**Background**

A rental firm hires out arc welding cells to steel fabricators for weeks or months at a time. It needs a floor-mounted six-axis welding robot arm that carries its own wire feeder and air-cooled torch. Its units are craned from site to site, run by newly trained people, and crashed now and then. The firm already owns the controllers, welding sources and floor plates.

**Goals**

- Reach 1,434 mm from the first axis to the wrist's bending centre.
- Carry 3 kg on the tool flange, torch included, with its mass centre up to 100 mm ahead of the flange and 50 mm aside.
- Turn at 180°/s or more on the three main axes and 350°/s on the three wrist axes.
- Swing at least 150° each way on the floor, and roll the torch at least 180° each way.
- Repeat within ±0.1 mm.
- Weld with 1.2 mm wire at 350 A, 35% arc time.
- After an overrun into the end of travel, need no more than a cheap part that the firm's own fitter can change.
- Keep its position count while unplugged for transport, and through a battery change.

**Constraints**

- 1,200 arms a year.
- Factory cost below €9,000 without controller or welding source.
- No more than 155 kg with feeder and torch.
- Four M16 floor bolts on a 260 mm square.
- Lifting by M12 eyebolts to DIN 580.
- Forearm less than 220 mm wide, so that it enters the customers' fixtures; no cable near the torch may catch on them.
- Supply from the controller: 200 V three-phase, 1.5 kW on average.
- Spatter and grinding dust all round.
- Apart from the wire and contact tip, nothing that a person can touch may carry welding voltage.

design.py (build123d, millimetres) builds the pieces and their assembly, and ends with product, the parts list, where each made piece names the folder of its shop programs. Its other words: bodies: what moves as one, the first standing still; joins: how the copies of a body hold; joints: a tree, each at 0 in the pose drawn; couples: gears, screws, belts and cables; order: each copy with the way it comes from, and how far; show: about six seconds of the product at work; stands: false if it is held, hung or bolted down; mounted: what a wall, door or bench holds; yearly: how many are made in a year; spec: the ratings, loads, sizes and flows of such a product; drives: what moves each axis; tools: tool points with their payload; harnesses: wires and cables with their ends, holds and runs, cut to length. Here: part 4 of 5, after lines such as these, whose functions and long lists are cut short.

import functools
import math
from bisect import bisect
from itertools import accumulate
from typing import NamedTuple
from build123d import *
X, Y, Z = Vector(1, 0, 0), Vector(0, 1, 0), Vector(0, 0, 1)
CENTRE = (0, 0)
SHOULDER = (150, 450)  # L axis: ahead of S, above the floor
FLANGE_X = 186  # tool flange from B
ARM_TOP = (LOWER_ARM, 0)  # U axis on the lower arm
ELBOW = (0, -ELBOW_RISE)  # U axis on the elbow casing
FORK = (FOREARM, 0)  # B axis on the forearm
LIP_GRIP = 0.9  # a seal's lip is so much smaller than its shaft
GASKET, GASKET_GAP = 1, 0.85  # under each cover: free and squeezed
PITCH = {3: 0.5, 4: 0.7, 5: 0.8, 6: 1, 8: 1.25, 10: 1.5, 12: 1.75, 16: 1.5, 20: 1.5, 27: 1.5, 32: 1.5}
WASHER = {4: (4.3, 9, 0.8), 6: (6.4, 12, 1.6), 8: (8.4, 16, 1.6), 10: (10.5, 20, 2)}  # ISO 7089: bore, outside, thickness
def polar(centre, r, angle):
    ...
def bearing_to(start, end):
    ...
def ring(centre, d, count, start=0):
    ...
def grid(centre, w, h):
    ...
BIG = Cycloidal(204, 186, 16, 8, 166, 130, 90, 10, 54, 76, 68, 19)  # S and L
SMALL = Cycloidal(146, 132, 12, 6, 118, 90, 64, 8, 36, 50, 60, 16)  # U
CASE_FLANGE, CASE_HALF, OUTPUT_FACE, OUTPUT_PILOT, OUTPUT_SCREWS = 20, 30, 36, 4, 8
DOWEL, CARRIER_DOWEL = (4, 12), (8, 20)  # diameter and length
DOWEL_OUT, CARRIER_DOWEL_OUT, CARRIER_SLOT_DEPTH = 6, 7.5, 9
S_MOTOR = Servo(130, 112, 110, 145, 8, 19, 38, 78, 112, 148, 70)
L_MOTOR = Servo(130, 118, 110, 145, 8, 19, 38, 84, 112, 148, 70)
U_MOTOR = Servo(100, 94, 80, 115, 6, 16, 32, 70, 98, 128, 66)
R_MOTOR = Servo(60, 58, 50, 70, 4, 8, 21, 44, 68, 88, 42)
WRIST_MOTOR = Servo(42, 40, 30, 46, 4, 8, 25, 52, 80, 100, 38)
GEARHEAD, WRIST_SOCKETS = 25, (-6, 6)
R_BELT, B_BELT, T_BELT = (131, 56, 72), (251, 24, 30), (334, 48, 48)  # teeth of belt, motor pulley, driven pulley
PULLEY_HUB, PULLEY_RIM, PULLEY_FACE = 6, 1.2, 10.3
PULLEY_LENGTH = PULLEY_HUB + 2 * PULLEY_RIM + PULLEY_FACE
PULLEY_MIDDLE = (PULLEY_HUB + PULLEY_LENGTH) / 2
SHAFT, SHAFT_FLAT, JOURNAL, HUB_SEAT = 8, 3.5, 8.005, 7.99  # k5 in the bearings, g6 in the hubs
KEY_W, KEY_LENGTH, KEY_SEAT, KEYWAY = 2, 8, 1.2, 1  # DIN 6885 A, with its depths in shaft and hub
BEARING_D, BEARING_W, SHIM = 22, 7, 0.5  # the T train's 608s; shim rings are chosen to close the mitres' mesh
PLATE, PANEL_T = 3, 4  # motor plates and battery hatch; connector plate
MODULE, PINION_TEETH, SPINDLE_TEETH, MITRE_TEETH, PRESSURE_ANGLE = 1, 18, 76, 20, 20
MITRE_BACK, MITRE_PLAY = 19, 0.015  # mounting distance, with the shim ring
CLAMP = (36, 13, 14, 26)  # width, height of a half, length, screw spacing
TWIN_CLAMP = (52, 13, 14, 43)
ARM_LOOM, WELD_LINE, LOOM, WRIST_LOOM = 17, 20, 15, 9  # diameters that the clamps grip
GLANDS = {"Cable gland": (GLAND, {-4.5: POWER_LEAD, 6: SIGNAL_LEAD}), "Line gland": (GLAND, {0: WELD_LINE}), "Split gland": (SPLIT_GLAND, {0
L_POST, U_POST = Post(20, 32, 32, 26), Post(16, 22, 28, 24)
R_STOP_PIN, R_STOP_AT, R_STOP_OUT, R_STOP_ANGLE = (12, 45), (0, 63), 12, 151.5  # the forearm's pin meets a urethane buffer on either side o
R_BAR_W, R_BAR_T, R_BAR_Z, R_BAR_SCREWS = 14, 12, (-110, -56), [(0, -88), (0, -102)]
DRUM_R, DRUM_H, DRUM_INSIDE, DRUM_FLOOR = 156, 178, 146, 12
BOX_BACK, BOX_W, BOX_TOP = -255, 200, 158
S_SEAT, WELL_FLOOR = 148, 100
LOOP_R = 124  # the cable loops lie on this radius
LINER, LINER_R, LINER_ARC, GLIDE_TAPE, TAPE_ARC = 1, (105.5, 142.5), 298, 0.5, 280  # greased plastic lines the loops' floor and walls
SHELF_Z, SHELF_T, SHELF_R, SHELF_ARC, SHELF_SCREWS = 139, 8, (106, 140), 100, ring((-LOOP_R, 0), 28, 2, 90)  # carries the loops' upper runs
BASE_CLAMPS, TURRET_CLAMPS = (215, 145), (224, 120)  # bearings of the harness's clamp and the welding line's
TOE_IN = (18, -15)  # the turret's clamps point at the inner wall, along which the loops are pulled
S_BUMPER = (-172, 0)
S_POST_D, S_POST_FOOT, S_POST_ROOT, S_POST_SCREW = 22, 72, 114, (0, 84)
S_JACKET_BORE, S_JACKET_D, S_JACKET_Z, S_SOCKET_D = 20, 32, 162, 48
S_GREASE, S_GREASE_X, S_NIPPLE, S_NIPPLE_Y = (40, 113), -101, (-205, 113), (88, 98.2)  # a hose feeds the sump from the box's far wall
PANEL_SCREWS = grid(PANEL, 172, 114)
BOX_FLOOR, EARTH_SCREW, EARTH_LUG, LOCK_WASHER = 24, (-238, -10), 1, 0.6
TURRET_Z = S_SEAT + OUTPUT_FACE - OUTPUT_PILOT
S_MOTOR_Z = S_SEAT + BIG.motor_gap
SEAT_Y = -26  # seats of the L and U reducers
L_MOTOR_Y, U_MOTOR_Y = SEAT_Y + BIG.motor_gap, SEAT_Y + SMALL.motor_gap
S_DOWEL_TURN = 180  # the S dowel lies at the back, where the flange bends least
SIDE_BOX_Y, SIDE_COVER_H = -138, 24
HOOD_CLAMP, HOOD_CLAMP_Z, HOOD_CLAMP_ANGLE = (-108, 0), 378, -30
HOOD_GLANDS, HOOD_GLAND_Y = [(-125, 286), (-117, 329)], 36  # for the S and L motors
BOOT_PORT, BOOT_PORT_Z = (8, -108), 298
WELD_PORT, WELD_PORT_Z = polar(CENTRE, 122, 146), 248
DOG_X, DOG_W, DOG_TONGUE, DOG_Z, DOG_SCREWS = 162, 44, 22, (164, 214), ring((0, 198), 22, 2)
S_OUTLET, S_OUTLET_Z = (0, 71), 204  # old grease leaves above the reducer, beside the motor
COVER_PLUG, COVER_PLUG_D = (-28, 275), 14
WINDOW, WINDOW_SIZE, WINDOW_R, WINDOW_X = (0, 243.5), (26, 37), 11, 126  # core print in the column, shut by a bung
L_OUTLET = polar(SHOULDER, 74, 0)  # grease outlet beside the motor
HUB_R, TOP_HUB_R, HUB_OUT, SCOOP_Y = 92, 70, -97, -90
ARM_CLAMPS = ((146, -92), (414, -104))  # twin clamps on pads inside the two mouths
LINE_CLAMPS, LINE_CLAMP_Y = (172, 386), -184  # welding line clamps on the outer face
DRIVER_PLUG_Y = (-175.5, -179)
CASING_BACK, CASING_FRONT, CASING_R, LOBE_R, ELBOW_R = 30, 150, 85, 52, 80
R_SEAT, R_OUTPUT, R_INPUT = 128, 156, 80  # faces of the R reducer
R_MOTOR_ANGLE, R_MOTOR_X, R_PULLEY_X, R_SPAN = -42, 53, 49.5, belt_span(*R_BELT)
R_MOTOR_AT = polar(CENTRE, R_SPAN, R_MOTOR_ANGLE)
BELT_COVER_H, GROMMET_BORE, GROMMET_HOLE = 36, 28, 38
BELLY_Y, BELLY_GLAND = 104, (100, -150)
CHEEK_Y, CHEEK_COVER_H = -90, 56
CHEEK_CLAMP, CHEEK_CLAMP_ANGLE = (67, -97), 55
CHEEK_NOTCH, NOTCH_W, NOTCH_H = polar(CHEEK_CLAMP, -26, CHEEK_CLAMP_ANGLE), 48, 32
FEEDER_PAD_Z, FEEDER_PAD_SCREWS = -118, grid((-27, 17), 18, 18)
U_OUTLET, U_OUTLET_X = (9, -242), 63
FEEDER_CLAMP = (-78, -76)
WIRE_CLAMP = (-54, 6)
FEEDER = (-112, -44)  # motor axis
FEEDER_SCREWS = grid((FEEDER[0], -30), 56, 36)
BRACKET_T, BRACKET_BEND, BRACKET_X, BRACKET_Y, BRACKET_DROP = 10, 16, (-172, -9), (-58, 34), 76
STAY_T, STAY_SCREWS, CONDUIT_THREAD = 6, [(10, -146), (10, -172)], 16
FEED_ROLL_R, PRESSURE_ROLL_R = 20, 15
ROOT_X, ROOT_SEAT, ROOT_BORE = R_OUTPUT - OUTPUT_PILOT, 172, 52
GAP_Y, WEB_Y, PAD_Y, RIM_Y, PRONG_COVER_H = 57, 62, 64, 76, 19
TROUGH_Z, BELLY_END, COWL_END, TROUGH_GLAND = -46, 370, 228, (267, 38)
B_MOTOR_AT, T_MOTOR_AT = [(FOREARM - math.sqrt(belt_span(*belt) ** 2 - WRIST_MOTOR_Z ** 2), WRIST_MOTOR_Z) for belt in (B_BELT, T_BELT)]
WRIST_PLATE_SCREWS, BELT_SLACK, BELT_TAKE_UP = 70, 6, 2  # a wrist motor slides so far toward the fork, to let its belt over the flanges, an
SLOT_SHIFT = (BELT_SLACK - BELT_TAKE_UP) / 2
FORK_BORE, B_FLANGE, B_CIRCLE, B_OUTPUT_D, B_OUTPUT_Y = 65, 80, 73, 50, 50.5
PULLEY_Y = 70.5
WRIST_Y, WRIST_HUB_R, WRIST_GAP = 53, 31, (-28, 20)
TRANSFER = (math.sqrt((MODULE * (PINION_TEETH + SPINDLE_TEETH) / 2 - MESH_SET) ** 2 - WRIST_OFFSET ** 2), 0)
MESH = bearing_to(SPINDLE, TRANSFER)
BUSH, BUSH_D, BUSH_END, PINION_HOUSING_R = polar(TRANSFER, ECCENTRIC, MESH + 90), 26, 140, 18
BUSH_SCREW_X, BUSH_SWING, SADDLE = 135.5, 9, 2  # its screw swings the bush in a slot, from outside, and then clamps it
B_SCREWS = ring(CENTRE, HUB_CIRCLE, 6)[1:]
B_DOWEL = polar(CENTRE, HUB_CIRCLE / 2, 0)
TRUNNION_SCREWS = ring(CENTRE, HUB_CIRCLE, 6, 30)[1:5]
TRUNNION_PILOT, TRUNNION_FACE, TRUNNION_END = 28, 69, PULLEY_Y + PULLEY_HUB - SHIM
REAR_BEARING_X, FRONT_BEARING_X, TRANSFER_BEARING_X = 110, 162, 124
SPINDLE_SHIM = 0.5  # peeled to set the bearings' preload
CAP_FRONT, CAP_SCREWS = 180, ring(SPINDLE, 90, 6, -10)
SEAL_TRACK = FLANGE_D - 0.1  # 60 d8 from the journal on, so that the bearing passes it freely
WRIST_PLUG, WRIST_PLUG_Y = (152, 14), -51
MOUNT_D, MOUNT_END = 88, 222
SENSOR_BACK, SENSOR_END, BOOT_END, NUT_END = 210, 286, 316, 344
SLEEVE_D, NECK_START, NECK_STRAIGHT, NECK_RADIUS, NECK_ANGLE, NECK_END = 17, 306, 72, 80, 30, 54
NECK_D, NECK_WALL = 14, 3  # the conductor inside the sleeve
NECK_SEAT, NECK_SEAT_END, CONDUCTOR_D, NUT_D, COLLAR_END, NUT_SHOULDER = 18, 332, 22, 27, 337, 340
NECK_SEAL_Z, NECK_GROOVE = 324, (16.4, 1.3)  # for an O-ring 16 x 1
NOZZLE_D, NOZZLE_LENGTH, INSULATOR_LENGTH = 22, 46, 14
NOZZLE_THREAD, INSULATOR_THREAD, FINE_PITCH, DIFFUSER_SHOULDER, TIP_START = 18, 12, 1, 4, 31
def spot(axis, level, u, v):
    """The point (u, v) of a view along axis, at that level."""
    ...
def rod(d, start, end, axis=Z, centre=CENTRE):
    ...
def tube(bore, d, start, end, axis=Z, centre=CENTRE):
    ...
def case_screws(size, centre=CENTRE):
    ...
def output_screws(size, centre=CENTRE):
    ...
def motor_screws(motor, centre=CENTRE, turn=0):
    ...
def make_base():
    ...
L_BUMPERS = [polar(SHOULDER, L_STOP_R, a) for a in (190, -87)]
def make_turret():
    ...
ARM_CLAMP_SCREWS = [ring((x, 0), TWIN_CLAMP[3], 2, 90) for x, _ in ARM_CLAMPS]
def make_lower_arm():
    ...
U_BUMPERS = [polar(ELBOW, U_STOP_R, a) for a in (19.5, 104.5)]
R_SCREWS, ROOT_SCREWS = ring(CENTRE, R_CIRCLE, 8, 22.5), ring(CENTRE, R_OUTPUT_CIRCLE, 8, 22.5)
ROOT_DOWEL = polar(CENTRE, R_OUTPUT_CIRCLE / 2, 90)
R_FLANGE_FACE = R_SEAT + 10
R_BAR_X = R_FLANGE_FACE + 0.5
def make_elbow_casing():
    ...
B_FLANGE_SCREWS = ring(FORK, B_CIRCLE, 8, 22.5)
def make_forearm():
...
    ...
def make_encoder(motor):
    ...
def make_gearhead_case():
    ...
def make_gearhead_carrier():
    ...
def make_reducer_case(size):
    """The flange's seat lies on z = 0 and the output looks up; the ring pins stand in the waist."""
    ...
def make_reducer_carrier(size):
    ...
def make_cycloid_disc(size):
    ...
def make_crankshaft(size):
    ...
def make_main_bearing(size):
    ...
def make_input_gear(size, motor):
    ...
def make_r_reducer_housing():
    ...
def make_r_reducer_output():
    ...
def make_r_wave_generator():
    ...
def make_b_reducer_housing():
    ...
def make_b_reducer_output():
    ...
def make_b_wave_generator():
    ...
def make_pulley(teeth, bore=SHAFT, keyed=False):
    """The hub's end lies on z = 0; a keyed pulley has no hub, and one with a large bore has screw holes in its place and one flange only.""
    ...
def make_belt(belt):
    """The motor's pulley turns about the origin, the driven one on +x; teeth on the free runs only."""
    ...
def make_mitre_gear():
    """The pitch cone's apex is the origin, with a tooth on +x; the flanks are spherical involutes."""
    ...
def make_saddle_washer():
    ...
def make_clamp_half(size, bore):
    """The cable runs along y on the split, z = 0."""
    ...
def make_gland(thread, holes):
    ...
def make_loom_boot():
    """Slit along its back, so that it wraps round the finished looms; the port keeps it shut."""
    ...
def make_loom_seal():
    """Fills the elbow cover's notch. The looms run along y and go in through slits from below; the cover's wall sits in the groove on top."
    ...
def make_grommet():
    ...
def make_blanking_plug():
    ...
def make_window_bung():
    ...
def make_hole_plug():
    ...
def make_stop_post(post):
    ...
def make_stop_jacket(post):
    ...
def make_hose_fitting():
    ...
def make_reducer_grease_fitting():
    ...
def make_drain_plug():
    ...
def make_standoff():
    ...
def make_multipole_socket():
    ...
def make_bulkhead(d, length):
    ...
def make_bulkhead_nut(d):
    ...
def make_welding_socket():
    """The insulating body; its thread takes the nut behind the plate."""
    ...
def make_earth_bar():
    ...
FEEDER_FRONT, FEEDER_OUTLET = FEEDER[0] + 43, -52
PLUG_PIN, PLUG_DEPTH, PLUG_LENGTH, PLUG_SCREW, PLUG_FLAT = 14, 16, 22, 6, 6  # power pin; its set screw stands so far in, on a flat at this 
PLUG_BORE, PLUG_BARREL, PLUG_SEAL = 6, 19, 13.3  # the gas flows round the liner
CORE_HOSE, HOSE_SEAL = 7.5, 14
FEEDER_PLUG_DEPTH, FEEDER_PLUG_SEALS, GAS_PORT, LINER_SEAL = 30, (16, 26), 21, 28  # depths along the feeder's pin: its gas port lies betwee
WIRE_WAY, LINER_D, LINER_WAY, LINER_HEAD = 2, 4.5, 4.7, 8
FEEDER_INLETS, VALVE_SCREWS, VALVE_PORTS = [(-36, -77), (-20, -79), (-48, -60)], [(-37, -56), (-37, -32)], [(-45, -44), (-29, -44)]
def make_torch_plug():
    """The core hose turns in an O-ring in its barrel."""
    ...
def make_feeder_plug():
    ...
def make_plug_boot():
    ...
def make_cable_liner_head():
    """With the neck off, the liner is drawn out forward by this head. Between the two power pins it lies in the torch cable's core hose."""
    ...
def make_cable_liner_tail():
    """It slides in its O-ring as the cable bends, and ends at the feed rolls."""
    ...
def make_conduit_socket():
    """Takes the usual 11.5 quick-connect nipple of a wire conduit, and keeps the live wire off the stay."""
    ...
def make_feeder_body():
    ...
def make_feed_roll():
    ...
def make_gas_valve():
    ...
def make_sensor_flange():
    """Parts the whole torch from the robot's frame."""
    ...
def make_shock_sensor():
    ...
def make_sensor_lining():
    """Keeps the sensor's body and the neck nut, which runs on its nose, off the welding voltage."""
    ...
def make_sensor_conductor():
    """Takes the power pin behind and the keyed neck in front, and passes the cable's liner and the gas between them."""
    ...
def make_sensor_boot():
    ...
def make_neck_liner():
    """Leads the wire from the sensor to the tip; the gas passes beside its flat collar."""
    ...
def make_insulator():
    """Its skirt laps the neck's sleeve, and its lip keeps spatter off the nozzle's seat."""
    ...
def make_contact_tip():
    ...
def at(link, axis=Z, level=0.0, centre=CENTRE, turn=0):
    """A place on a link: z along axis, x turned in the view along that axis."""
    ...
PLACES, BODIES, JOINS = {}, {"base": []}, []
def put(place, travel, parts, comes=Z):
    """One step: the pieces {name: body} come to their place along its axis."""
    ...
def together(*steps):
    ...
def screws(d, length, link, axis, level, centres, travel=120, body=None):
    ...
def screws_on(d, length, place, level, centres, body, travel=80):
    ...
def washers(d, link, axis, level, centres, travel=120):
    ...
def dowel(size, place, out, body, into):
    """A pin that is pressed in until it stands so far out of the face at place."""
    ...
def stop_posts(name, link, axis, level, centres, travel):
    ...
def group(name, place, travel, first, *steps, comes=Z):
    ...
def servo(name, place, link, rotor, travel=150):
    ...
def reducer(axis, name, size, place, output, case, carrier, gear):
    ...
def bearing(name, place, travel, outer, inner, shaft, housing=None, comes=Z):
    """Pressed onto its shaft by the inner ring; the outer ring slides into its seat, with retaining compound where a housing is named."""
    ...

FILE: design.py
CLAMPS = {"Loom clamp": (CLAMP, LOOM), "Line clamp": (CLAMP, WELD_LINE), "Wire clamp": (CLAMP, WRIST_LOOM), "Twin clamp": (TWIN_CLAMP, ARM_LOOM)}
HOLDS = {}


def clamp(hold, name, link, axis, level, centre, turn, travel=100, comes=Z):
    """The lower half, into which the cable is laid; then the upper half and the screws that close it."""
    size = CLAMPS[name][0]
    place = at(link, axis, level, centre, turn) * Pos(0, 0, size[1])
    steps = (put(place, travel, {name: link}, comes), put(place * Rot(0, 180, 0), travel, {name: link}, comes.rotate(Axis.Y, 180)),
             screws_on(4, 35, place, size[1], ring(CENTRE, size[3], 2), link, travel))
    HOLDS[hold] = steps[0]["put"][0], place, Y
    return steps


def gland(hold, name, link, axis, level, centre, turn=0):
    place = at(link, axis, level, centre, turn)
    step = put(place, 60, {name: link})
    HOLDS[hold] = step["put"][0], place * Pos(0, 0, 6), Z
    return step


def cover(name, seal, link, shape, length):
    up, middle = X if shape.axis.X else -Y, shape.level - sum(shape.axis) * GASKET_GAP / 2
    return (put(at(link, up, middle) * Pos(0, 0, -GASKET / 2), 120, {seal: link}, Z * up.dot(shape.axis)), put(at(link), 120, {name: link}, shape.axis),
            screws(4, length, link, shape.axis, shape.level + sum(shape.axis) * shape.grip, shape.screws))


def locked(name, place, body, screw_level, comes=Z):
    """A pulley or gear, and its set screw on the shaft's flat."""
    return put(place, 60, {name: body}, comes), put(place * Pos(SHAFT_FLAT + 4, 0, screw_level) * Rot(0, 90, 0), 60, {"Set screw M4x4": body})


def keyed(name, place, body, key_level, screw_level, comes=Z):
    """A key in its seat, the hub that slides over it, and the set screw at right angles to it."""
    return (put(place * Pos(SHAFT / 2 - KEY_SEAT, 0, key_level) * Rot(0, 90, 0), 12, {"Parallel key": body}), put(place, 60, {name: body}, comes),
            put(place * Pos(0, SHAFT_FLAT + 4, screw_level) * Rot(-90, 0, 0), 30, {"Set screw M4x4": body}))


def torch_plug(name, place, body, seals, *more):
    """A power pin with its gas seals, locked against pull and twist by a set screw."""
    return (*group(name.lower(), place, 40, put(place, 0, {name: body, f"{name} boot": body}), *(put(place * Pos(0, 0, -z), 20, {"Plug O-ring": body}, -Z) for z in seals), *more),
            put(place * Pos(PLUG_FLAT + 6, 0, -PLUG_SCREW) * Rot(0, 90, 0), 30, {"Set screw M6x6": body}))


def motor_mount(plate, motor, place, link):
    return put(place, 50, {plate: link}), screws_on(4, 8, place, PLATE, motor_screws(motor), link)


S_DRIVE, L_DRIVE = at("turret", -Z, S_MOTOR_Z, turn=90), at("turret", -Y, L_MOTOR_Y, SHOULDER, 180)
U_DRIVE, R_DRIVE = at("elbow", -Y, U_MOTOR_Y, ELBOW, 180), at("elbow", -X, R_MOTOR_X, R_MOTOR_AT, R_MOTOR_ANGLE + 180)
B_DRIVE, T_DRIVE = at("forearm", -Y, -PAD_Y, B_MOTOR_AT), at("forearm", Y, PAD_Y, T_MOTOR_AT)
T_SERVO = T_DRIVE * Pos(0, 0, -GEARHEAD)
TRANSFER_TURN = (MESH + 180 / PINION_TEETH + (MESH + 90) * SPINDLE_TEETH / PINION_TEETH) % (360 / PINION_TEETH)  # tooth in gap, all along the T train
R_AXIS, B_INPUT = at("elbow", X), at("forearm", -Y, 0, FORK, 90)
TRANSFER_AXIS, MITRE_AXIS = at("wrist", X, 0, TRANSFER, TRANSFER_TURN), at("wrist", Y, turn=TRANSFER_TURN - 180 / MITRE_TEETH)
BUSH_CLAMP = at("wrist", Y, BUSH[0] + PINION_HOUSING_R, (BUSH_SCREW_X, BUSH[1]))
T_AXIS, NECK_ROOT = at("torch"), at("torch", Z, NECK_START)
S_MOTOR_PATH = [[0, 0, 42], [0, 260, 0]]
ON_SHAFT = Pos(0, 0, PULLEY_Y - PAD_Y)
PANEL_X = BOX_BACK - PANEL_T
PANEL_FRAME, HATCH_FRAME = at("base", X, PANEL_X), at("base", X, PANEL_X - PLATE)
EARTH_BAR_FRAME = at("base", X, BOX_BACK + LOCK_WASHER, EARTH_BAR)
FEED_AXIS = at("elbow", Y, 0, (FEEDER[0], -FEED_ROLL_R))
STAY_BACK, SLOT_SCREWS = BRACKET_X[0] - STAY_T, ring((SLOT_SHIFT, 0), WRIST_PLATE_SCREWS, 2)
FEEDER_PLUG, SENSOR_PLUG = at("elbow", X, FEEDER_OUTLET), at("torch", -Z, SENSOR_BACK)
BULKHEADS = {"Welding socket": (WELD_STUD, WELD_SHANK, 20), "Gas inlet": (GAS_INLET, 12, 22), "Feeder socket": (FEEDER_SOCKET, 16, 18)}

# Screws are class 12.9 and set with thread locker, and faces that close a grease room get liquid gasket; neither is drawn
# Those that carry a link stand on hardened washers, and are tightened to what the aluminium bears: M10 45 kN at S and 35 kN at L, M8 22 kN, M6 12 kN, M4 6 kN
# Each reducer gets its dowel on the bench, in a press whose plate is screwed to the output's own threads, so that its bearing takes none of the force
# Both cable loops are clamped in the open drum, then under the turret while it hangs above; in service a hexagon key reaches them through the connector box
# The S motor is changed with its input gear on: lifted, tipped toward the open side of its well and drawn out
ORDER = [
    {"put": put(at("base"), 0, {"Base": "base"})["put"]},
    *(put(at("base"), 220, {f"{wall} glide tape": "base"}) for wall in ("Inner", "Outer")),
    put(at("base", Z, DRUM_FLOOR), 220, {"Floor liner": "base"}),
    *clamp("base", "Loom clamp", "base", Z, DRUM_FLOOR + LINER, polar(CENTRE, LOOP_R, BASE_CLAMPS[0]), BASE_CLAMPS[0], 220),
    *clamp("line base", "Line clamp", "base", Z, DRUM_FLOOR + LINER, polar(CENTRE, LOOP_R, BASE_CLAMPS[1]), BASE_CLAMPS[1], 220),
    put(at("base", Z, BOX_FLOOR, EARTH_SCREW), 30, {"Toothed washer M5": "base"}),
    screws(5, 10, "base", Z, BOX_FLOOR + LOCK_WASHER + EARTH_LUG, [EARTH_SCREW], 30),  # earth stud
    *(put(at("base", Z, 0, S_BUMPER), 110, {f"S stop {part}": "base"}) for part in ("post", "jacket")),
    put(at("base", -X, S_BUMPER[0] - S_POST_D / 2 - 6, S_POST_SCREW), 100, {"Set screw M6x6": "base"}),
    put(at("base", Z, SHELF_Z), 60, {"Loop shelf": "base"}),
    screws(4, 12, "base", Z, SHELF_Z + SHELF_T - 4.5, SHELF_SCREWS),
    put(at("base", Z, DRUM_H), 20, {"Drum seal": "base"}),
    put(at("base", -X, S_GREASE_X, S_GREASE), 200, {"Hose fitting": "base"}),
    put(at("base", -Y, S_NIPPLE_Y[0], S_NIPPLE), 40, {"Hose fitting": "base"}),
    put(at("base", Y, S_NIPPLE_Y[1], S_NIPPLE), 40, {"Reducer grease fitting": "base"}),
    *reducer("S", "Large", BIG, at("base", Z, S_SEAT), at("turret", Z, S_SEAT, turn=S_DOWEL_TURN), "base", "turret", at("base", Z, S_SEAT, turn=90)),
    screws(8, 35, "base", Z, S_SEAT + CASE_FLANGE, case_screws(BIG)),
    put(at("base", Z, S_SEAT + CASE_FLANGE), 40, {"Loop guard": "base"}),
    *group("turret", at("turret"), 150, put(at("turret"), 0, {"Turret": "turret"}),
           put(at("turret", Z, TURRET_Z - LINER), 40, {"Loop roof": "turret"}, -Z),
           *clamp("turret", "Loom clamp", "turret", -Z, TURRET_Z - LINER, polar(CENTRE, LOOP_R, TURRET_CLAMPS[0]), TURRET_CLAMPS[0] + TOE_IN[0]),
           *clamp("line turret", "Line clamp", "turret", -Z, TURRET_Z - LINER, polar(CENTRE, LOOP_R, TURRET_CLAMPS[1]), TURRET_CLAMPS[1] + TOE_IN[1]),
           *clamp("hood", "Line clamp", "turret", Z, HOOD_CLAMP_Z, HOOD_CLAMP, HOOD_CLAMP_ANGLE),
           put(at("turret", X, DOG_X), 120, {"Stop dog": "turret"}),
           screws(10, 55, "turret", X, DOG_X + DOG_T - DOG_SINK, DOG_SCREWS),
           put(at("turret", Y, L_MOTOR_Y, L_OUTLET), 40, {"Grease outlet plug": "turret"}),
           *stop_posts("L", "turret", -Y, SEAT_Y, L_BUMPERS, 160)),
    gland("line gland", "Line gland", "turret", Z, WELD_PORT_Z, WELD_PORT),
    *(gland(f"{axis} gland", "Cable gland", "turret", Y, HOOD_GLAND_Y, centre, 90) for axis, centre in zip("SL", HOOD_GLANDS)),
    put(at("turret", X, WINDOW_X, WINDOW), 60, {"Window bung": "turret"}),
    {"group": "S motor flange", "steps": [{"put": put(at("turret"), 0, {"S motor flange": "turret"})["put"]},
                                          put(at("turret", Y, S_FLANGE_NOSE, (0, S_OUTLET_Z)), 40, {"Grease way plug": "turret"}),
                                          put(at("turret", Z, S_MOTOR_Z, S_OUTLET), 40, {"Grease outlet plug": "turret"})]},
    {"put": ["@S motor flange"], "path": S_MOTOR_PATH},
    washers(10, "turret", Z, S_MOTOR_Z - 16 - WASHER[10][2], output_screws(BIG), 90),
    screws(10, 30, "turret", Z, S_MOTOR_Z - 16, output_screws(BIG), 90),
    {"put": servo("S motor", S_DRIVE, "turret", "S rotor")["put"], "path": S_MOTOR_PATH},
    screws(8, 25, "turret", Z, S_MOTOR_Z + 12, motor_screws(S_MOTOR), 130),
    screws(6, 45, "base", -Z, S_SEAT - 5, [CENTRE], 160, "S rotor"),
    put(at("base", -Z, WELL_FLOOR), 120, {"Drain plug": "base"}),
    *reducer("L", "Large", BIG, at("turret", -Y, SEAT_Y, SHOULDER), at("lower arm", -Y, SEAT_Y), "turret", "lower arm", at("turret", Y, SEAT_Y, SHOULDER, 180)),
    screws(8, 35, "turret", -Y, SEAT_Y - CASE_FLANGE, case_screws(BIG, SHOULDER)),
    servo("L motor", L_DRIVE, "turret", "L rotor"),
    screws(8, 25, "turret", Y, L_MOTOR_Y + 12, motor_screws(L_MOTOR, SHOULDER), 180),
    screws(6, 45, "turret", -Y, SEAT_Y - 5, [SHOULDER], body="L rotor"),
    put(at("lower arm"), 150, {"Lower arm": "lower arm"}, -Y),
    washers(10, "lower arm", -Y, SCOOP_Y + 11 + WASHER[10][2], output_screws(BIG)),
    screws(10, 30, "lower arm", -Y, SCOOP_Y + 11, output_screws(BIG)),

    *group("elbow", at("elbow"), 250, put(at("elbow"), 0, {"Elbow casing": "elbow"}),
           *reducer("U", "Small", SMALL, at("elbow", -Y, SEAT_Y, ELBOW), at("lower arm", -Y, SEAT_Y, ARM_TOP), "elbow", "lower arm", at("elbow", Y, SEAT_Y, ELBOW, 180)),
           screws(6, 35, "elbow", -Y, SEAT_Y - CASE_FLANGE, case_screws(SMALL, ELBOW)),
           servo("U motor", U_DRIVE, "elbow", "U rotor"),
           screws(6, 20, "elbow", Y, U_MOTOR_Y + 12, motor_screws(U_MOTOR, ELBOW), 160),
           screws(6, 45, "elbow", -Y, SEAT_Y - 5, [ELBOW], body="U rotor"),
           put(at("elbow", X, U_OUTLET_X, U_OUTLET), 40, {"Grease outlet plug": "elbow"}),
           *stop_posts("U", "elbow", -Y, SEAT_Y, U_BUMPERS, 100),
           *group("R reducer", R_AXIS, 120,
                  together(put(at("forearm", X), 0, {"R reducer output": "forearm"}), put(R_AXIS, 0, {"R reducer housing": "elbow", "R reducer wave generator": "R input"})),
                  dowel(DOWEL, at("forearm", X, R_OUTPUT, ROOT_DOWEL), DOWEL_OUT, "forearm", "R reducer output-1")),
           screws(5, 20, "elbow", X, R_FLANGE_FACE - 5, R_SCREWS),
           *group("R stop", R_AXIS, 40, put(at("elbow", X, R_BAR_X), 0, {"R stop bar": "elbow"}),
                  *(put(place, 20, {"R stop buffer": "elbow"}, X) for place in (at("elbow", X, R_BAR_X), at("elbow", -X, R_BAR_X + R_BAR_T, turn=180)))),
           screws(5, 16, "elbow", X, R_BAR_X + R_BAR_T - 5, R_BAR_SCREWS),
           put(R_AXIS, 180, {"R input sleeve": "R input"}, -Z),
           put(at("elbow", -X, R_PULLEY_X), 150, {"Pulley 72 teeth": "R input"}),
           screws(3, 55, "elbow", -X, R_PULLEY_X - PULLEY_LENGTH, R_INPUT_SCREWS, 180, "R input"),
           *group("R motor", R_DRIVE, 240, servo("R motor", R_DRIVE, "elbow", "R rotor"), *motor_mount("R motor plate", R_MOTOR, R_DRIVE, "elbow"),
                  *locked("Pulley 56 teeth", R_DRIVE * Pos(0, 0, R_MOTOR_X - R_PULLEY_X), "R rotor", PULLEY_HUB / 2)),
           {"put": put(at("elbow", -X, R_PULLEY_X, R_MOTOR_AT, R_MOTOR_ANGLE + 180), 0, {"R belt": "elbow"})["put"], "in_place": "wound"},
           screws_on(4, 12, R_DRIVE, PLATE, R_PLATE_SLOTS, "elbow"), comes=Y),
    washers(8, "lower arm", -Y, SCOOP_Y + 9 + WASHER[8][2], output_screws(SMALL, ARM_TOP)),
    screws(8, 30, "lower arm", -Y, SCOOP_Y + 9, output_screws(SMALL, ARM_TOP)),
    together(*(put(at("lower arm", -Y, SCOOP_Y, c), 120, {"Reducer grease fitting": "lower arm"}) for c in (CENTRE, ARM_TOP))),
    *(step for hold, (x, y), turn in zip(("arm foot", "arm head"), ARM_CLAMPS, (90, -90))
      for step in clamp(hold, "Twin clamp", "lower arm", -Y, y, (x, 0), turn, 160, Vector(0, 1, 0.7))),
    together(*(put(at("lower arm", -Y, y, p), 30, {"Hole plug": "lower arm"}) for y, pair in zip(DRIVER_PLUG_Y, ARM_CLAMP_SCREWS) for p in pair)),
    *(step for hold, x in zip(("line foot", "line head"), LINE_CLAMPS) for step in clamp(hold, "Line clamp", "lower arm", -Y, LINE_CLAMP_Y, (x, 0), 90)),
    *clamp("cheek", "Twin clamp", "elbow", -Y, CHEEK_Y, CHEEK_CLAMP, CHEEK_CLAMP_ANGLE + 90),
    put(at("elbow", -Y, CHEEK_Y, CHEEK_NOTCH, CHEEK_CLAMP_ANGLE + 90), 60, {"Loom seal": "elbow"}),
    put(at("turret", Z, BOOT_PORT_Z, BOOT_PORT), 30, {"Loom boot": "turret"}),
    *clamp("line elbow", "Line clamp", "elbow", -X, CASING_BACK, FEEDER_CLAMP, 90),
    *group("forearm", at("forearm", X), 160, put(at("forearm"), 0, {"Forearm": "forearm"}), put(at("forearm", X), 40, {"Guard tube": "forearm"}, -Z),
           dowel(R_STOP_PIN, at("forearm", -X, ROOT_X, R_STOP_AT), R_STOP_OUT, "forearm", "Forearm-1")),
    washers(6, "forearm", X, ROOT_SEAT, ROOT_SCREWS, 560),
    screws(6, 25, "forearm", X, ROOT_SEAT + WASHER[6][2], ROOT_SCREWS, 560),
    *group("wrist", at("wrist"), 150, put(at("wrist"), 0, {"Wrist body": "wrist"}),
           *group("transfer shaft", TRANSFER_AXIS, 180, put(TRANSFER_AXIS, 0, {"Transfer shaft": "transfer"}),
                  bearing("608", TRANSFER_AXIS * Pos(0, 0, TRANSFER_BEARING_X), 50, "wrist", "transfer", "Transfer shaft-1", "Eccentric bush-1"),
                  put(at("wrist", X, 0, BUSH), 50, {"Eccentric bush": "wrist"}),
                  *keyed("Pinion", TRANSFER_AXIS, "transfer", PINION_KEY, PINION_SCREW),
                  bearing("608", TRANSFER_AXIS * Pos(0, 0, MITRE_BACK), 50, "wrist", "transfer", "Transfer shaft-1", "Wrist body-1", -Z),
                  put(TRANSFER_AXIS * Pos(0, 0, MITRE_BACK - SHIM), 30, {"Shim ring": "transfer"}, -Z),
                  *keyed("Mitre gear", TRANSFER_AXIS, "transfer", MITRE_KEY, MITRE_SCREW, -Z)),
           put(BUSH_CLAMP, 30, {"Saddle washer": "wrist"}),
           screws_on(4, 12, BUSH_CLAMP, SADDLE, [CENTRE], "wrist"),
           *group("spindle", T_AXIS, 80, put(T_AXIS, 0, {"Spindle": "torch"}),
                  bearing("6810", T_AXIS * Pos(0, 0, REAR_BEARING_X), 30, "wrist", "torch", "Spindle-1", comes=-Z),
                  bearing("6812", T_AXIS * Pos(0, 0, FRONT_BEARING_X), 40, "wrist", "torch", "Spindle-1")),
           *group("wrist cap", T_AXIS, 50, put(at("wrist", X), 0, {"Wrist cap": "wrist"}), put(T_AXIS * Pos(0, 0, JOURNAL_END), 40, {"Spindle shim": "wrist"}, -Z)),
           screws(4, 20, "wrist", X, CAP_FRONT - 4.5, CAP_SCREWS),
           put(T_AXIS * Pos(0, 0, CAP_FRONT - SEAL_W), 30, {"Spindle seal": "wrist"}),
           put(at("wrist", -Y, WRIST_PLUG_Y, WRIST_PLUG), 40, {"Screw M8x10": "wrist"}), comes=X),  # plugs the gear room's grease hole
    *group("B reducer", B_INPUT, 80,
           together(put(at("wrist", -Y), 0, {"B reducer output": "wrist"}), put(at("forearm", -Y, 0, FORK), 0, {"B reducer housing": "forearm"}), put(B_INPUT, 0, {"B reducer wave generator": "B input"})),
           dowel(DOWEL, at("wrist", Y, -B_OUTPUT_Y, B_DOWEL), DOWEL_OUT, "wrist", "B reducer output-1"),
           *locked("Pulley 30 teeth", B_INPUT * Pos(0, 0, PULLEY_Y), "B input", PULLEY_HUB / 2)),
    screws(3, 12, "forearm", -Y, -PAD_Y - 6, B_FLANGE_SCREWS),
    washers(4, "wrist", Y, WRIST_GAP[0] - 1, B_SCREWS, 160),
    screws(4, 30, "wrist", Y, WRIST_GAP[0] - 1 + WASHER[4][2], B_SCREWS, 160),
    *group("trunnion", MITRE_AXIS, 80, put(at("wrist", Y), 0, {"Trunnion": "wrist"}),
           bearing("6810", MITRE_AXIS * Pos(0, 0, GAP_Y), 40, "forearm", "wrist", "Trunnion-1", comes=-Z),
           put(MITRE_AXIS, 40, {"Trunnion spacer": "wrist"}, -Z),
           *group("mitre shaft", MITRE_AXIS, 60, put(MITRE_AXIS, 0, {"Mitre shaft": "mitre"}),
                  bearing("608", MITRE_AXIS * Pos(0, 0, MITRE_BEARING_Y), 40, "wrist", "mitre", "Mitre shaft-1", "Trunnion-1", -Z),
                  put(MITRE_AXIS * Pos(0, 0, MITRE_BEARING_Y - SHIM), 30, {"Shim ring": "mitre"}, -Z),
                  *keyed("Mitre gear", MITRE_AXIS * Pos(0, 0, TRANSFER[0]), "mitre", MITRE_KEY, MITRE_SCREW, -Z), comes=-Z),
           bearing("608", MITRE_AXIS * Pos(0, 0, TRUNNION_END - BEARING_W), 40, "wrist", "mitre", "Mitre shaft-1", "Trunnion-1")),
    screws(4, 20, "wrist", Y, TRUNNION_FACE - 4.5, TRUNNION_SCREWS),
    put(MITRE_AXIS * Pos(0, 0, TRUNNION_END), 40, {"Shim ring": "mitre"}),
    *keyed("Pulley 48 teeth", MITRE_AXIS * Pos(0, 0, PULLEY_Y), "mitre", PULLEY_MIDDLE, PULLEY_MIDDLE),
    *group("B motor", B_DRIVE, 150, servo("B motor", B_DRIVE, "forearm", "B rotor"), *motor_mount("Wrist motor plate", WRIST_MOTOR, B_DRIVE, "forearm"),
           *locked("Pulley 24 teeth", B_DRIVE * ON_SHAFT, "B rotor", PULLEY_HUB / 2)),
    {"put": put(at("forearm", -Y, -PULLEY_Y, B_MOTOR_AT, bearing_to(B_MOTOR_AT, FORK)), 0, {"B belt": "forearm"})["put"], "in_place": "wound"},
    screws_on(4, 10, B_DRIVE, PLATE, SLOT_SCREWS, "forearm"),
    *group("T motor", T_DRIVE, 170, together(servo("T motor", T_SERVO, "forearm", "T rotor"), put(T_DRIVE, 0, {"T gearhead case": "forearm", "T gearhead carrier": "T gearhead"})),
           *motor_mount("Wrist motor plate", WRIST_MOTOR, T_DRIVE, "forearm"), *keyed("Pulley 48 teeth", T_DRIVE * ON_SHAFT, "T gearhead", PULLEY_MIDDLE, PULLEY_MIDDLE)),
    {"put": put(at("forearm", Y, PULLEY_Y, T_MOTOR_AT, bearing_to(T_MOTOR_AT, FORK)), 0, {"T belt": "forearm"})["put"], "in_place": "wound"},
    screws_on(4, 10, T_DRIVE, PLATE, SLOT_SCREWS, "forearm"),
    *clamp("roll", "Wire clamp", "elbow", -X, CASING_BACK, WIRE_CLAMP, 90),
    gland("U gland", "Cable gland", "elbow", Y, BELLY_Y + 1, BELLY_GLAND, 180),
    gland("trough gland", "Split gland", "forearm", Z, TROUGH_Z, TROUGH_GLAND),
    *group("torch mount", T_AXIS, 60, put(T_AXIS, 0, {"Torch mount": "torch"}),
           *(dowel(DOWEL, at("torch", axis, level, FLANGE_DOWEL), DOWEL_OUT, "torch", "Torch mount-1") for axis, level in ((-Z, FLANGE_X), (Z, MOUNT_END)))),
    screws(4, 30, "torch", Z, MOUNT_END - 14, FLANGE_SCREWS),
    *cover("Turret cover", "Turret gasket", "turret", TURRET_COVER, 25),
    put(at("turret", -Y, SIDE_BOX_Y - SIDE_COVER_H, COVER_PLUG), 30, {"Blanking plug": "turret"}),
    *cover("Elbow cover", "Elbow gasket", "elbow", ELBOW_COVER, 40),
    *cover("R belt cover", "R belt gasket", "elbow", BELT_COVER, 30),
    put(at("elbow", X, CASING_BACK - BELT_COVER_H), 40, {"Grommet": "elbow"}, -Z),
    *cover("B belt cover", "Prong gasket", "forearm", B_COVER, 20),
    *cover("T belt cover", "Prong gasket", "forearm", T_COVER, 20),
    *group("feeder", at("elbow"), 100,
           together(put(at("elbow"), 0, {"Feeder body": "elbow"}),
                    put(FEED_AXIS, 0, {"Feeder drive roll": "feed roll"}), put(at("elbow", Y, 0, (FEEDER[0], PRESSURE_ROLL_R)), 0, {"Feeder pressure roll": "pressure roll"})),
           *torch_plug("Feeder plug", FEEDER_PLUG, "elbow", FEEDER_PLUG_SEALS, put(FEEDER_PLUG * Pos(0, 0, -LINER_SEAL), 10, {"Liner O-ring": "elbow"}, -Z)),
           put(at("elbow"), 40, {"Gas valve": "elbow"}, -X),
           screws(4, 35, "elbow", -X, FEEDER[0] - 71, VALVE_SCREWS),
           put(at("elbow"), 60, {"Feeder bracket": "elbow"}, -Z),
           screws(6, 20, "elbow", -Z, FEEDER_PAD_Z, FEEDER_SCREWS),
           put(at("elbow", X, STAY_BACK), 40, {"Conduit stay": "elbow"}, -Z),
           screws(6, 16, "elbow", -X, STAY_BACK, STAY_SCREWS),
           put(at("elbow", -X, STAY_BACK), 40, {"Conduit socket nut": "elbow"}, X),
           put(at("elbow", -X, STAY_BACK), 40, {"Conduit socket": "elbow"}), comes=-X),  # for the conduit from the cell's wire drum
    screws(6, 20, "elbow", Z, FEEDER_PAD_Z + BRACKET_T, FEEDER_PAD_SCREWS, 60),
    *group("shock sensor", T_AXIS, 80, put(T_AXIS, 0, {f"Shock sensor{part}": "torch" for part in ("", " flange", " lining", " conductor", " boot")}),
           *torch_plug("Torch plug", SENSOR_PLUG, "torch", [PLUG_SEAL], put(SENSOR_PLUG * Pos(0, 0, HOSE_SEAL), 15, {"Hose O-ring": "torch"})),
           put(at("torch", X, 19, (0, SENSOR_BACK + PLUG_SCREW)), 20, {"Hole plug": "torch"})),  # covers the live set screw
    washers(4, "torch", Z, MOUNT_END + 6, SENSOR_SCREWS),
    screws(4, 16, "torch", Z, MOUNT_END + 6 + WASHER[4][2], SENSOR_SCREWS, 150),
    {"put": put(FEEDER_PLUG, 0, {"Cable liner tail": "elbow"})["put"], "in_place": "threaded"},
    put(T_AXIS, 160, {"Cable liner head": "torch"}),
    *group("neck", NECK_ROOT, 60, put(NECK_ROOT, 0, {"Torch neck": "torch"}), put(T_AXIS, 50, {"Neck collar": "torch"}, -Z),
           {"put": put(NECK_ROOT, 0, {"Neck sleeve": "torch"})["put"], "in_place": "threaded"},
           *({"put": put(T_AXIS, 0, {name: "torch"})["put"], "along": "Neck sleeve-1"} for name in ("Insulating washer", "Neck nut")),
           put(T_AXIS * Pos(0, 0, NECK_SEAL_Z + NECK_GROOVE[1] / 2), 40, {"Neck O-ring": "torch"}, -Z),
           {"put": put(NECK_ROOT, 0, {"Neck liner": "torch"})["put"], "in_place": "threaded"}),
    put(NECK_ROOT * NECK_TIP, 50, {"Diffuser": "torch"}),
    put(NECK_ROOT * NECK_TIP, 50, {f"Insulator{part}": "torch" for part in ("", " nut", " nozzle seat")}),
    put(NECK_ROOT * NECK_TIP, 40, {"Contact tip": "torch"}),
    put(NECK_ROOT * NECK_TIP, 70, {"Gas nozzle": "torch"}),
    *group("connector plate", PANEL_FRAME, 80, put(PANEL_FRAME, 0, {"Connector plate": "base"}),
           *(put(at("base", -X, PANEL_X, c), 50, {name: "base"}) for name, c in zip(("Power socket", "Signal socket"), MULTIPOLES)),
           together(*(put(at("base", -X, PANEL_X - 4, c), 50, {"Toothed washer M4": "base"}) for c in SOCKET_SCREWS)),  # they bond the shells
           screws(4, 8, "base", -X, PANEL_X - 4 - LOCK_WASHER, SOCKET_SCREWS),
           together(*(put(at("base", X, BOX_BACK, c), 30, {"Toothed washer M4": "base"}) for c in ring(EARTH_BAR, EARTH_BAR_SCREWS, 2))),  # they bond the plate through its paint
           put(EARTH_BAR_FRAME, 30, {"Earth bar": "base"}),
           screws_on(4, 10, EARTH_BAR_FRAME, 4, ring(CENTRE, EARTH_BAR_SCREWS, 2), "base"),
           *(put(at("base", -X, PANEL_X, c, 90), 50, {name + part: "base" for part in parts}, comes) for name, (c, _, _) in BULKHEADS.items()
             for parts, comes in ((("", " contact") if c == WELD_STUD else ("",), Z), ((" nut",), -Z))), comes=-Z),
    screws(5, 12, "base", -X, PANEL_X, PANEL_SCREWS),
    *group("battery hatch", HATCH_FRAME, 80, put(HATCH_FRAME, 0, {"Battery hatch": "base"}),
           together(*(put(at("base", X, PANEL_X, c), 40, {"Standoff": "base"}) for c in grid(BOARD, *BOARD_HOLES))),
           put(at("base", X, PANEL_X + STANDOFF, BOARD), 40, {"Battery board": "base"}),
           screws(3, 6, "base", X, PANEL_X + STANDOFF + BOARD_T, grid(BOARD, *BOARD_HOLES)), comes=-Z),
    screws(4, 8, "base", -X, PANEL_X - PLATE, HATCH_SCREWS),
]
JOINS += [["Guard tube-1", "Forearm-1", "press"], ["Loom boot-1", "Turret-1", "snap"], ["Blanking plug-1", "Turret cover-1", "snap"], ["Spindle seal-1", "Wrist cap-1", "press"],
          *([copy, seat, "press"] for body, seat in (("lower arm", "Lower arm-1"), ("torch", "Shock sensor flange-1")) for copy in BODIES[body] if copy.startswith("Hole plug")),
          *([f"{name}-1", "Base-1", "glue"] for name in ("Inner glide tape", "Outer glide tape", "Drum seal")),  # self-adhesive
          ["Window bung-1", "Turret-1", "press"], ["Loop guard-1", "Large reducer case-1", "press"],
          ["Loop roof-1", "Turret-1", "glue"],  # its middle is bonded to the rib, and its ends lie under the clamps
          ["S stop jacket-1", "S stop post-1", "press"], *([f"R stop buffer-{k}", "R stop bar-1", "glue"] for k in (1, 2)),
          ["Neck collar-1", "Torch neck-1", "solder"]]  # silver solder, in a jig that sets the key slot to the bend

BEARINGS = {"608": (SHAFT, BEARING_D, BEARING_W), "6810": (50, 65, 7), "6812": (60, 78, 10)}


def copies(name, piece):
    return [place * piece for place in PLACES[name]]


if __name__ == "__main__":
    assembly = Compound(children=[
        *copies("Base", make_base()),  # Base
        *copies("Turret", make_turret()),  # Turret
        *copies("Stop dog", make_stop_dog()),  # Stop dog
        *copies("S motor flange", make_s_motor_flange()),  # S motor flange
        *copies("Lower arm", make_lower_arm()),  # Lower arm
        *copies("Elbow casing", make_elbow_casing()),  # Elbow casing
        *copies("R input sleeve", make_r_input_sleeve()),  # R input sleeve
        *copies("R motor plate", make_r_motor_plate()),  # R motor plate
        *copies("Forearm", make_forearm()),  # Forearm
        *copies("Guard tube", make_guard_tube()),  # Guard tube
        *copies("Wrist body", make_wrist_body()),  # Wrist body
        *copies("Transfer shaft", make_transfer_shaft()),  # Transfer shaft
        *copies("Pinion", make_pinion()),  # Pinion
        *copies("Eccentric bush", make_eccentric_bush()),  # Eccentric bush
        *copies("Spindle", make_spindle()),  # Spindle
        *copies("Wrist cap", make_wrist_cap()),  # Wrist cap
        *copies("Trunnion", make_trunnion()),  # Trunnion
        *copies("Trunnion spacer", make_trunnion_spacer()),  # Trunnion spacer
        *copies("Mitre shaft", make_mitre_shaft()),  # Mitre shaft
        *copies("Wrist motor plate", make_wrist_motor_plate()),  # Wrist motor plate
        *copies("Torch mount", make_torch_mount()),  # Torch mount
        *copies("Turret cover", make_turret_cover()),  # Turret cover
        *copies("Elbow cover", make_elbow_cover()),  # Elbow cover
        *copies("R belt cover", make_r_belt_cover()),  # R belt cover
        *copies("B belt cover", make_b_belt_cover()),  # B belt cover
        *copies("T belt cover", make_t_belt_cover()),  # T belt cover
        *copies("Feeder bracket", make_feeder_bracket()),  # Feeder bracket
        *copies("Torch neck", make_torch_neck()),  # Torch neck
        *copies("Neck nut", make_neck_nut()),  # Neck nut
        *copies("Neck collar", make_neck_collar()),  # Neck collar
        *copies("Diffuser", make_diffuser()),  # Diffuser
        *copies("Gas nozzle", make_gas_nozzle()),  # Gas nozzle
        *copies("Connector plate", make_connector_plate()),  # Connector plate
        *copies("Battery hatch", make_battery_hatch()),  # Battery hatch
        *copies("Battery board", make_battery_board()),  # Battery board
        *copies("S stop post", make_s_stop_post()),  # S stop post
        *copies("R stop bar", make_r_stop_bar()),  # R stop bar
        *copies("R stop buffer", make_r_stop_buffer()),  # R stop buffer
        *copies("Loop shelf", make_loop_shelf()),  # Loop shelf
        *copies("Loop guard", make_loop_guard()),  # Loop guard
        *copies("Loop roof", make_loop_roof()),  # Loop roof
        *copies("Floor liner", make_floor_liner()),  # Floor liner
        *copies("Conduit stay", make_conduit_stay()),  # Conduit stay
        *copies("Turret gasket", make_turret_gasket()),  # Turret gasket
        *copies("Elbow gasket", make_elbow_gasket()),  # Elbow gasket
        *copies("R belt gasket", make_r_belt_gasket()),  # R belt gasket
        *copies("Prong gasket", make_prong_gasket()),  # Prong gasket
        *copies("Loom clamp", make_clamp_half(*CLAMPS["Loom clamp"])),  # Loom clamp
        *copies("Line clamp", make_clamp_half(*CLAMPS["Line clamp"])),  # Line clamp
        *copies("Toothed washer M5", tube(5.3, 10, 0, LOCK_WASHER)),  # Toothed washer M5
        *copies("Toothed washer M4", tube(4.3, 8, 0, LOCK_WASHER)),  # Toothed washer M4
        *copies("Earth bar", make_earth_bar()),  # Earth bar
        *copies("Inner glide tape", make_glide_tape((102.95, 20), (102.05, 145))),  # Inner glide tape
        *copies("Outer glide tape", make_glide_tape((DRUM_INSIDE - GLIDE_TAPE, 16), (DRUM_INSIDE - GLIDE_TAPE, 176))),  # Outer glide tape
        *copies("Drum seal", tube(2 * DRUM_INSIDE + 1, 2 * DRUM_INSIDE + 13, 0, 3)),  # Drum seal
        *copies("S stop jacket", tube(S_JACKET_BORE - 0.5, S_JACKET_D, S_JACKET_Z, DRUM_H)),  # S stop jacket
        *copies("Reducer grease fitting", make_reducer_grease_fitting()),  # Reducer grease fitting
        *copies("Grease outlet plug", make_set_screw(6, 6)),  # Grease outlet plug
        *copies("Grease way plug", make_set_screw(8, 6)),  # Grease way plug
        *copies("Hose fitting", make_hose_fitting()),  # Hose fitting
        *copies("Large reducer case", make_reducer_case(BIG)),  # Large reducer case
        *copies("Large reducer carrier", make_reducer_carrier(BIG)),  # Large reducer carrier
        *copies("Large reducer input gear", make_input_gear(BIG, L_MOTOR)),  # Large reducer input gear
        *copies("Large reducer crankshaft", make_crankshaft(BIG)),  # Large reducer crankshaft
        *copies("Large reducer disc", make_cycloid_disc(BIG)),  # Large reducer disc
        *copies("Large reducer bearing", make_main_bearing(BIG)),  # Large reducer bearing
        *copies("Large reducer seal", make_lip_seal(BIG.output - LIP_GRIP, BIG.output + 18, 5)),  # Large reducer seal
        *copies("Large O-ring", make_o_ring(BIG)),  # Large O-ring
        *copies("Cable gland", make_gland(*GLANDS["Cable gland"])),  # Cable gland
        *copies("Line gland", make_gland(*GLANDS["Line gland"])),  # Line gland
        *copies("Loom seal", make_loom_seal()),  # Loom seal
        *copies("Loom boot", make_loom_boot()),  # Loom boot
        *copies("L stop post", make_stop_post(L_POST)),  # L stop post
        *copies("L stop jacket", make_stop_jacket(L_POST)),  # L stop jacket
        *copies("S motor stator", make_stator(S_MOTOR)),  # S motor stator
        *copies("S motor rotor", make_rotor(S_MOTOR)),  # S motor rotor
        *copies("S motor brake", make_brake(S_MOTOR)),  # S motor brake
        *copies("S motor encoder", make_encoder(S_MOTOR)),  # S motor encoder
        *copies("Drain plug", make_drain_plug()),  # Drain plug
        *copies("L motor stator", make_stator(L_MOTOR)),  # L motor stator
        *copies("L motor rotor", make_rotor(L_MOTOR)),  # L motor rotor
        *copies("L motor brake", make_brake(L_MOTOR)),  # L motor brake
        *copies("L motor encoder", make_encoder(L_MOTOR)),  # L motor encoder
        *copies("Small reducer case", make_reducer_case(SMALL)),  # Small reducer case
        *copies("Small reducer carrier", make_reducer_carrier(SMALL)),  # Small reducer carrier
        *copies("Small reducer input gear", make_input_gear(SMALL, U_MOTOR)),  # Small reducer input gear
        *copies("Small reducer crankshaft", make_crankshaft(SMALL)),  # Small reducer crankshaft
        *copies("Small reducer disc", make_cycloid_disc(SMALL)),  # Small reducer disc
        *copies("Small reducer bearing", make_main_bearing(SMALL)),  # Small reducer bearing
        *copies("Small reducer seal", make_lip_seal(SMALL.output - LIP_GRIP, SMALL.output + 18, 5)),  # Small reducer seal
        *copies("Small O-ring", make_o_ring(SMALL)),  # Small O-ring

        *copies("U motor stator", make_stator(U_MOTOR)),  # U motor stator
        *copies("U motor rotor", make_rotor(U_MOTOR)),  # U motor rotor
        *copies("U motor brake", make_brake(U_MOTOR)),  # U motor brake
        *copies("U motor encoder", make_encoder(U_MOTOR)),  # U motor encoder
        *copies("U stop post", make_stop_post(U_POST)),  # U stop post
        *copies("U stop jacket", make_stop_jacket(U_POST)),  # U stop jacket
        *copies("R reducer housing", make_r_reducer_housing()),  # R reducer housing
        *copies("R reducer wave generator", make_r_wave_generator()),  # R reducer wave generator
        *copies("R reducer output", make_r_reducer_output()),  # R reducer output
        *copies("Pulley 72 teeth", make_pulley(72, 52)),  # Pulley 72 teeth
        *copies("R motor stator", make_stator(R_MOTOR)),  # R motor stator
        *copies("R motor rotor", make_rotor(R_MOTOR)),  # R motor rotor
        *copies("R motor brake", make_brake(R_MOTOR)),  # R motor brake
        *copies("R motor encoder", make_encoder(R_MOTOR)),  # R motor encoder
        *copies("Pulley 56 teeth", make_pulley(56)),  # Pulley 56 teeth
        *copies("Set screw M4x4", make_set_screw(4, 4)),  # Set screw M4x4
        *copies("R belt", make_belt(R_BELT)),  # R belt
        *copies("Wire clamp", make_clamp_half(*CLAMPS["Wire clamp"])),  # Wire clamp
        *copies("Twin clamp", make_clamp_half(*CLAMPS["Twin clamp"])),  # Twin clamp
        *copies("Split gland", make_gland(*GLANDS["Split gland"])),  # Split gland
        *copies("Bearing 608 outer ring", make_outer_ring(*BEARINGS["608"])),  # Bearing 608 outer ring
        *copies("Bearing 608 inner ring", make_inner_ring(*BEARINGS["608"])),  # Bearing 608 inner ring
        *copies("Mitre gear", make_mitre_gear()),  # Mitre gear
        *copies("Parallel key", make_parallel_key()),  # Parallel key
        *copies("Saddle washer", make_saddle_washer()),  # Saddle washer
        *copies("Bearing 6810 outer ring", make_outer_ring(*BEARINGS["6810"])),  # Bearing 6810 outer ring
        *copies("Bearing 6810 inner ring", make_inner_ring(*BEARINGS["6810"])),  # Bearing 6810 inner ring
        *copies("Spindle shim", tube(73, 77.9, 0, SPINDLE_SHIM)),  # Spindle shim
        *copies("Bearing 6812 outer ring", make_outer_ring(*BEARINGS["6812"])),  # Bearing 6812 outer ring
        *copies("Bearing 6812 inner ring", make_inner_ring(*BEARINGS["6812"])),  # Bearing 6812 inner ring
        *copies("Spindle seal", make_lip_seal(SEAL_TRACK, SEAL_D, SEAL_W)),  # Spindle seal
        *copies("B reducer housing", make_b_reducer_housing()),  # B reducer housing
        *copies("B reducer output", make_b_reducer_output()),  # B reducer output
        *copies("B reducer wave generator", make_b_wave_generator()),  # B reducer wave generator
        *copies("Pulley 30 teeth", make_pulley(30)),  # Pulley 30 teeth
        *copies("Shim ring", tube(SHAFT + 0.05, 14, 0, SHIM)),  # Shim ring
        *copies("Pulley 48 teeth", make_pulley(48, keyed=True)),  # Pulley 48 teeth
        *copies("Pulley 24 teeth", make_pulley(24)),  # Pulley 24 teeth
        *copies("B motor stator", make_stator(WRIST_MOTOR)),  # B motor stator
        *copies("B motor rotor", make_rotor(WRIST_MOTOR)),  # B motor rotor
        *copies("B motor brake", make_brake(WRIST_MOTOR)),  # B motor brake
        *copies("B motor encoder", make_encoder(WRIST_MOTOR)),  # B motor encoder
        *copies("B belt", make_belt(B_BELT)),  # B belt
        *copies("T motor stator", make_stator(WRIST_MOTOR)),  # T motor stator
        *copies("T motor rotor", make_rotor(WRIST_MOTOR, GEARHEAD - 13)),  # T motor rotor
        *copies("T motor brake", make_brake(WRIST_MOTOR)),  # T motor brake
        *copies("T motor encoder", make_encoder(WRIST_MOTOR)),  # T motor encoder
        *copies("T gearhead case", make_gearhead_case()),  # T gearhead case
        *copies("T gearhead carrier", make_gearhead_carrier()),  # T gearhead carrier
        *copies("T belt", make_belt(T_BELT)),  # T belt
        *copies("Grommet", make_grommet()),  # Grommet
        *copies("Blanking plug", make_blanking_plug()),  # Blanking plug
        *copies("Hole plug", make_hole_plug()),  # Hole plug
        *copies("Window bung", make_window_bung()),  # Window bung
        *copies("Feeder body", make_feeder_body()),  # Feeder body
        *copies("Feeder drive roll", make_feed_roll()),  # Feeder drive roll
        *copies("Feeder pressure roll", tube(8.06, 2 * PRESSURE_ROLL_R, -6.9, 7.9)),  # Feeder pressure roll
        *copies("Torch plug", make_torch_plug()),  # Torch plug
        *copies("Torch plug boot", make_plug_boot()),  # Torch plug boot
        *copies("Feeder plug", make_feeder_plug()),  # Feeder plug
        *copies("Feeder plug boot", make_plug_boot()),  # Feeder plug boot
        *copies("Plug O-ring", Solid.make_torus(PLUG_PIN / 2 - 0.4, 0.5)),  # Plug O-ring
        *copies("Liner O-ring", Solid.make_torus(LINER_D / 2 + 0.4, 0.5)),  # Liner O-ring
        *copies("Hose O-ring", Solid.make_torus(CORE_HOSE / 2 + 0.4, 0.5)),  # Hose O-ring
        *copies("Cable liner head", make_cable_liner_head()),  # Cable liner head
        *copies("Cable liner tail", make_cable_liner_tail()),  # Cable liner tail
        *copies("Conduit socket", make_conduit_socket()),  # Conduit socket
        *copies("Conduit socket nut", fused(hexagon(20, -STAY_T - 5, -STAY_T), less=[rod(CONDUIT_THREAD, -14, 0)])),  # Conduit socket nut
        *copies("Set screw M6x6", make_set_screw(6, 6)),  # Set screw M6x6
        *copies("Gas valve", make_gas_valve()),  # Gas valve
        *copies("Shock sensor", make_shock_sensor()),  # Shock sensor
        *copies("Shock sensor flange", make_sensor_flange()),  # Shock sensor flange
        *copies("Shock sensor lining", make_sensor_lining()),  # Shock sensor lining
        *copies("Shock sensor conductor", make_sensor_conductor()),  # Shock sensor conductor
        *copies("Shock sensor boot", make_sensor_boot()),  # Shock sensor boot
        *copies("Neck liner", make_neck_liner()),  # Neck liner
        *copies("Neck sleeve", swan_neck(NECK_D, SLEEVE_D, COLLAR_END - NECK_START, DIFFUSER_SHOULDER)),  # Neck sleeve
        *copies("Insulating washer", tube(SLEEVE_D + 0.4, 25, COLLAR_END, NUT_SHOULDER)),  # Insulating washer
        *copies("Neck O-ring", Solid.make_torus(8.6, 0.5)),  # Neck O-ring
        *copies("Insulator", make_insulator()),  # Insulator
        *copies("Insulator nut", tube(INSULATOR_THREAD, 14.8, DIFFUSER_SHOULDER, INSULATOR_SEAT[1])),  # Insulator nut
        *copies("Insulator nozzle seat", tube(14.8, NOZZLE_THREAD, INSULATOR_LENGTH, INSULATOR_END)),  # Insulator nozzle seat
        *copies("Contact tip", make_contact_tip()),  # Contact tip
        *copies("Power socket", make_multipole_socket()),  # Power socket
        *copies("Signal socket", make_multipole_socket()),  # Signal socket
        *copies("Welding socket", make_welding_socket()),  # Welding socket
        *copies("Welding socket contact", fused(rod(19, -18, 17), less=[rod(13, -8, 17)])),  # Welding socket contact
        *copies("Welding socket nut", make_bulkhead_nut(WELD_SHANK)),  # Welding socket nut
        *copies("Gas inlet", make_bulkhead(*BULKHEADS["Gas inlet"][1:])),  # Gas inlet
        *copies("Gas inlet nut", make_bulkhead_nut(BULKHEADS["Gas inlet"][1])),  # Gas inlet nut
        *copies("Feeder socket", make_bulkhead(*BULKHEADS["Feeder socket"][1:])),  # Feeder socket
        *copies("Feeder socket nut", make_bulkhead_nut(BULKHEADS["Feeder socket"][1])),  # Feeder socket nut
        *copies("Standoff", make_standoff()),  # Standoff
        *copies("Dowel pin 4x12", make_dowel(*DOWEL)),  # Dowel pin 4x12
        *copies("Dowel pin 8x20", make_dowel(*CARRIER_DOWEL)),  # Dowel pin 8x20
        *copies("Dowel pin 12x45", make_dowel(*R_STOP_PIN)),  # Dowel pin 12x45
        *copies("Washer M4", make_washer(4)),  # Washer M4
        *copies("Washer M6", make_washer(6)),  # Washer M6
        *copies("Washer M8", make_washer(8)),  # Washer M8
        *copies("Washer M10", make_washer(10)),  # Washer M10
        *copies("Screw M3x6", make_screw(3, 6)),  # Screw M3x6
        *copies("Screw M3x12", make_screw(3, 12)),  # Screw M3x12
        *copies("Screw M3x55", make_screw(3, 55)),  # Screw M3x55
        *copies("Screw M4x8", make_screw(4, 8)),  # Screw M4x8
        *copies("Screw M4x10", make_screw(4, 10)),  # Screw M4x10
        *copies("Screw M4x12", make_screw(4, 12)),  # Screw M4x12
        *copies("Screw M4x16", make_screw(4, 16)),  # Screw M4x16
        *copies("Screw M4x20", make_screw(4, 20)),  # Screw M4x20
        *copies("Screw M4x25", make_screw(4, 25)),  # Screw M4x25
        *copies("Screw M4x30", make_screw(4, 30)),  # Screw M4x30
        *copies("Screw M4x35", make_screw(4, 35)),  # Screw M4x35
        *copies("Screw M4x40", make_screw(4, 40)),  # Screw M4x40
        *copies("Screw M5x10", make_screw(5, 10)),  # Screw M5x10
        *copies("Screw M5x12", make_screw(5, 12)),  # Screw M5x12
        *copies("Screw M5x16", make_screw(5, 16)),  # Screw M5x16
        *copies("Screw M5x20", make_screw(5, 20)),  # Screw M5x20
        *copies("Screw M6x16", make_screw(6, 16)),  # Screw M6x16
        *copies("Screw M6x20", make_screw(6, 20)),  # Screw M6x20
        *copies("Screw M6x25", make_screw(6, 25)),  # Screw M6x25
        *copies("Screw M6x35", make_screw(6, 35)),  # Screw M6x35
        *copies("Screw M6x45", make_screw(6, 45)),  # Screw M6x45
        *copies("Screw M8x10", make_screw(8, 10)),  # Screw M8x10
        *copies("Screw M8x25", make_screw(8, 25)),  # Screw M8x25
        *copies("Screw M8x30", make_screw(8, 30)),  # Screw M8x30
        *copies("Screw M8x35", make_screw(8, 35)),  # Screw M8x35
        *copies("Screw M10x30", make_screw(10, 30)),  # Screw M10x30
        *copies("Screw M10x55", make_screw(10, 55)),  # Screw M10x55
    ])


# ================================================================ pieces
def threads(d, start, end, centres=(CENTRE,), male=False, pitch=None, axis=Z):
    return [{"male": male, "d": d, "pitch": pitch or PITCH[d], "from": list(spot(axis, start, *c)), "to": list(spot(axis, end, *c))} for c in centres]


def bought(name, material, finish, grams, threaded=(), **more):
    return {"bought": name, "material": material, "finish": finish, "grams": grams, **({"threads": threaded} if threaded else {}), **more}


def servo_pieces(name, motor, sold_as, grams):
    tapped = threads(4, 0, -8, motor_screws(motor)) if motor.thread == 4 else ()
    shaft = threads(6, motor.shaft_length, motor.shaft_length - 16) if motor.shaft > SHAFT else ()
    return {f"{name} stator": bought(sold_as, "steel", "black paint", 0.52 * grams, tapped), f"{name} rotor": bought(sold_as, "steel", "bright steel", 0.22 * grams, shaft),
            f"{name} brake": bought(sold_as, "steel", "black paint", 0.22 * grams), f"{name} encoder": bought(sold_as, "PBT-GF30", "black plastic", 0.04 * grams)}


def reducer_pieces(name, size, sold_as, grams):
    shares = {"case": 0.36, "carrier": 0.26, "input gear": 0.02, "crankshaft": 0.03, "disc": 0.09, "bearing": 0.04}
    tapped = threads(size.output_thread, OUTPUT_FACE, OUTPUT_FACE - 16, output_screws(size))
    return {**{f"{name} reducer {part}": bought(sold_as, "alloy steel", WHITE if part == "case" else "bright steel", share * grams, tapped if part == "carrier" else ())
               for part, share in shares.items()},
            f"{name} reducer seal": bought(sold_as, "rubber NBR", "black rubber", 0.01 * grams), f"{name} O-ring": bought(f"O-ring {size.body - 4} x 2", "rubber NBR", "black rubber", 2)}


def post_pieces(axis, post, grams, jacket_grams):
    sold_as = f"urethane-jacketed stopper bolt {post.jacket} x {post.height}, M{post.thread} x 1.5, class 12.9"
    return {f"{axis} stop post": bought(sold_as, "alloy steel", "blackened steel", grams, threads(post.thread, 0, -post.stud, male=True)),
            f"{axis} stop jacket": bought(sold_as, "polyurethane rubber", "light grey plastic", jacket_grams)}


WHITE, GREY, CAST = "#d3d3e8 paint", "#8c8fa6 paint", "aluminium A356"
CAST_STOCK = "sand casting, heat treated to T6"
SERVO = "AC servo motor 200 V {} W, {} N m, to 4500 rpm, with shaft seal, 24 V brake and 17-bit absolute encoder"
T_GEARED = "low-backlash planetary gearbox 10 to 1, 3 arcmin, keyed shaft, on " + SERVO.format(100, 0.32)
R_UNIT = "strain wave reducer, large-bore hollow unit 32 with crossed roller bearing, 50 to 1, 30 N m, bore 48"
B_UNIT = "strain wave reducer, flat unit 17 with crossed roller bearing and input shaft, 50 to 1, 16 N m"
FEEDER_UNIT = "wire feeder with 24 V 80 W worm gear motor, encoder and insulated foot"
SENSOR_UNIT = "torch shock sensor with insulating flange, insulated current path and keyed neck socket"
INSULATOR_UNIT = "nozzle insulator for 350 A torches, glass-bonded mica with moulded-in brass threads M12 x 1 and M18 x 1"
PLUG_UNIT = "crimped torch power pin 14 mm with swivel hose socket and insulating boot"
FEEDER_PLUG_UNIT = "crimped torch power pin 14 mm with side gas port and insulating boot"
LINER_UNIT = "front-loading coiled steel liner 2.0 x 4.5 with gas-tight jacket and brass head, for 1.2 mm wire, cut to length"
WELD_UNIT = "insulated welding panel socket 35-50, 400 A"
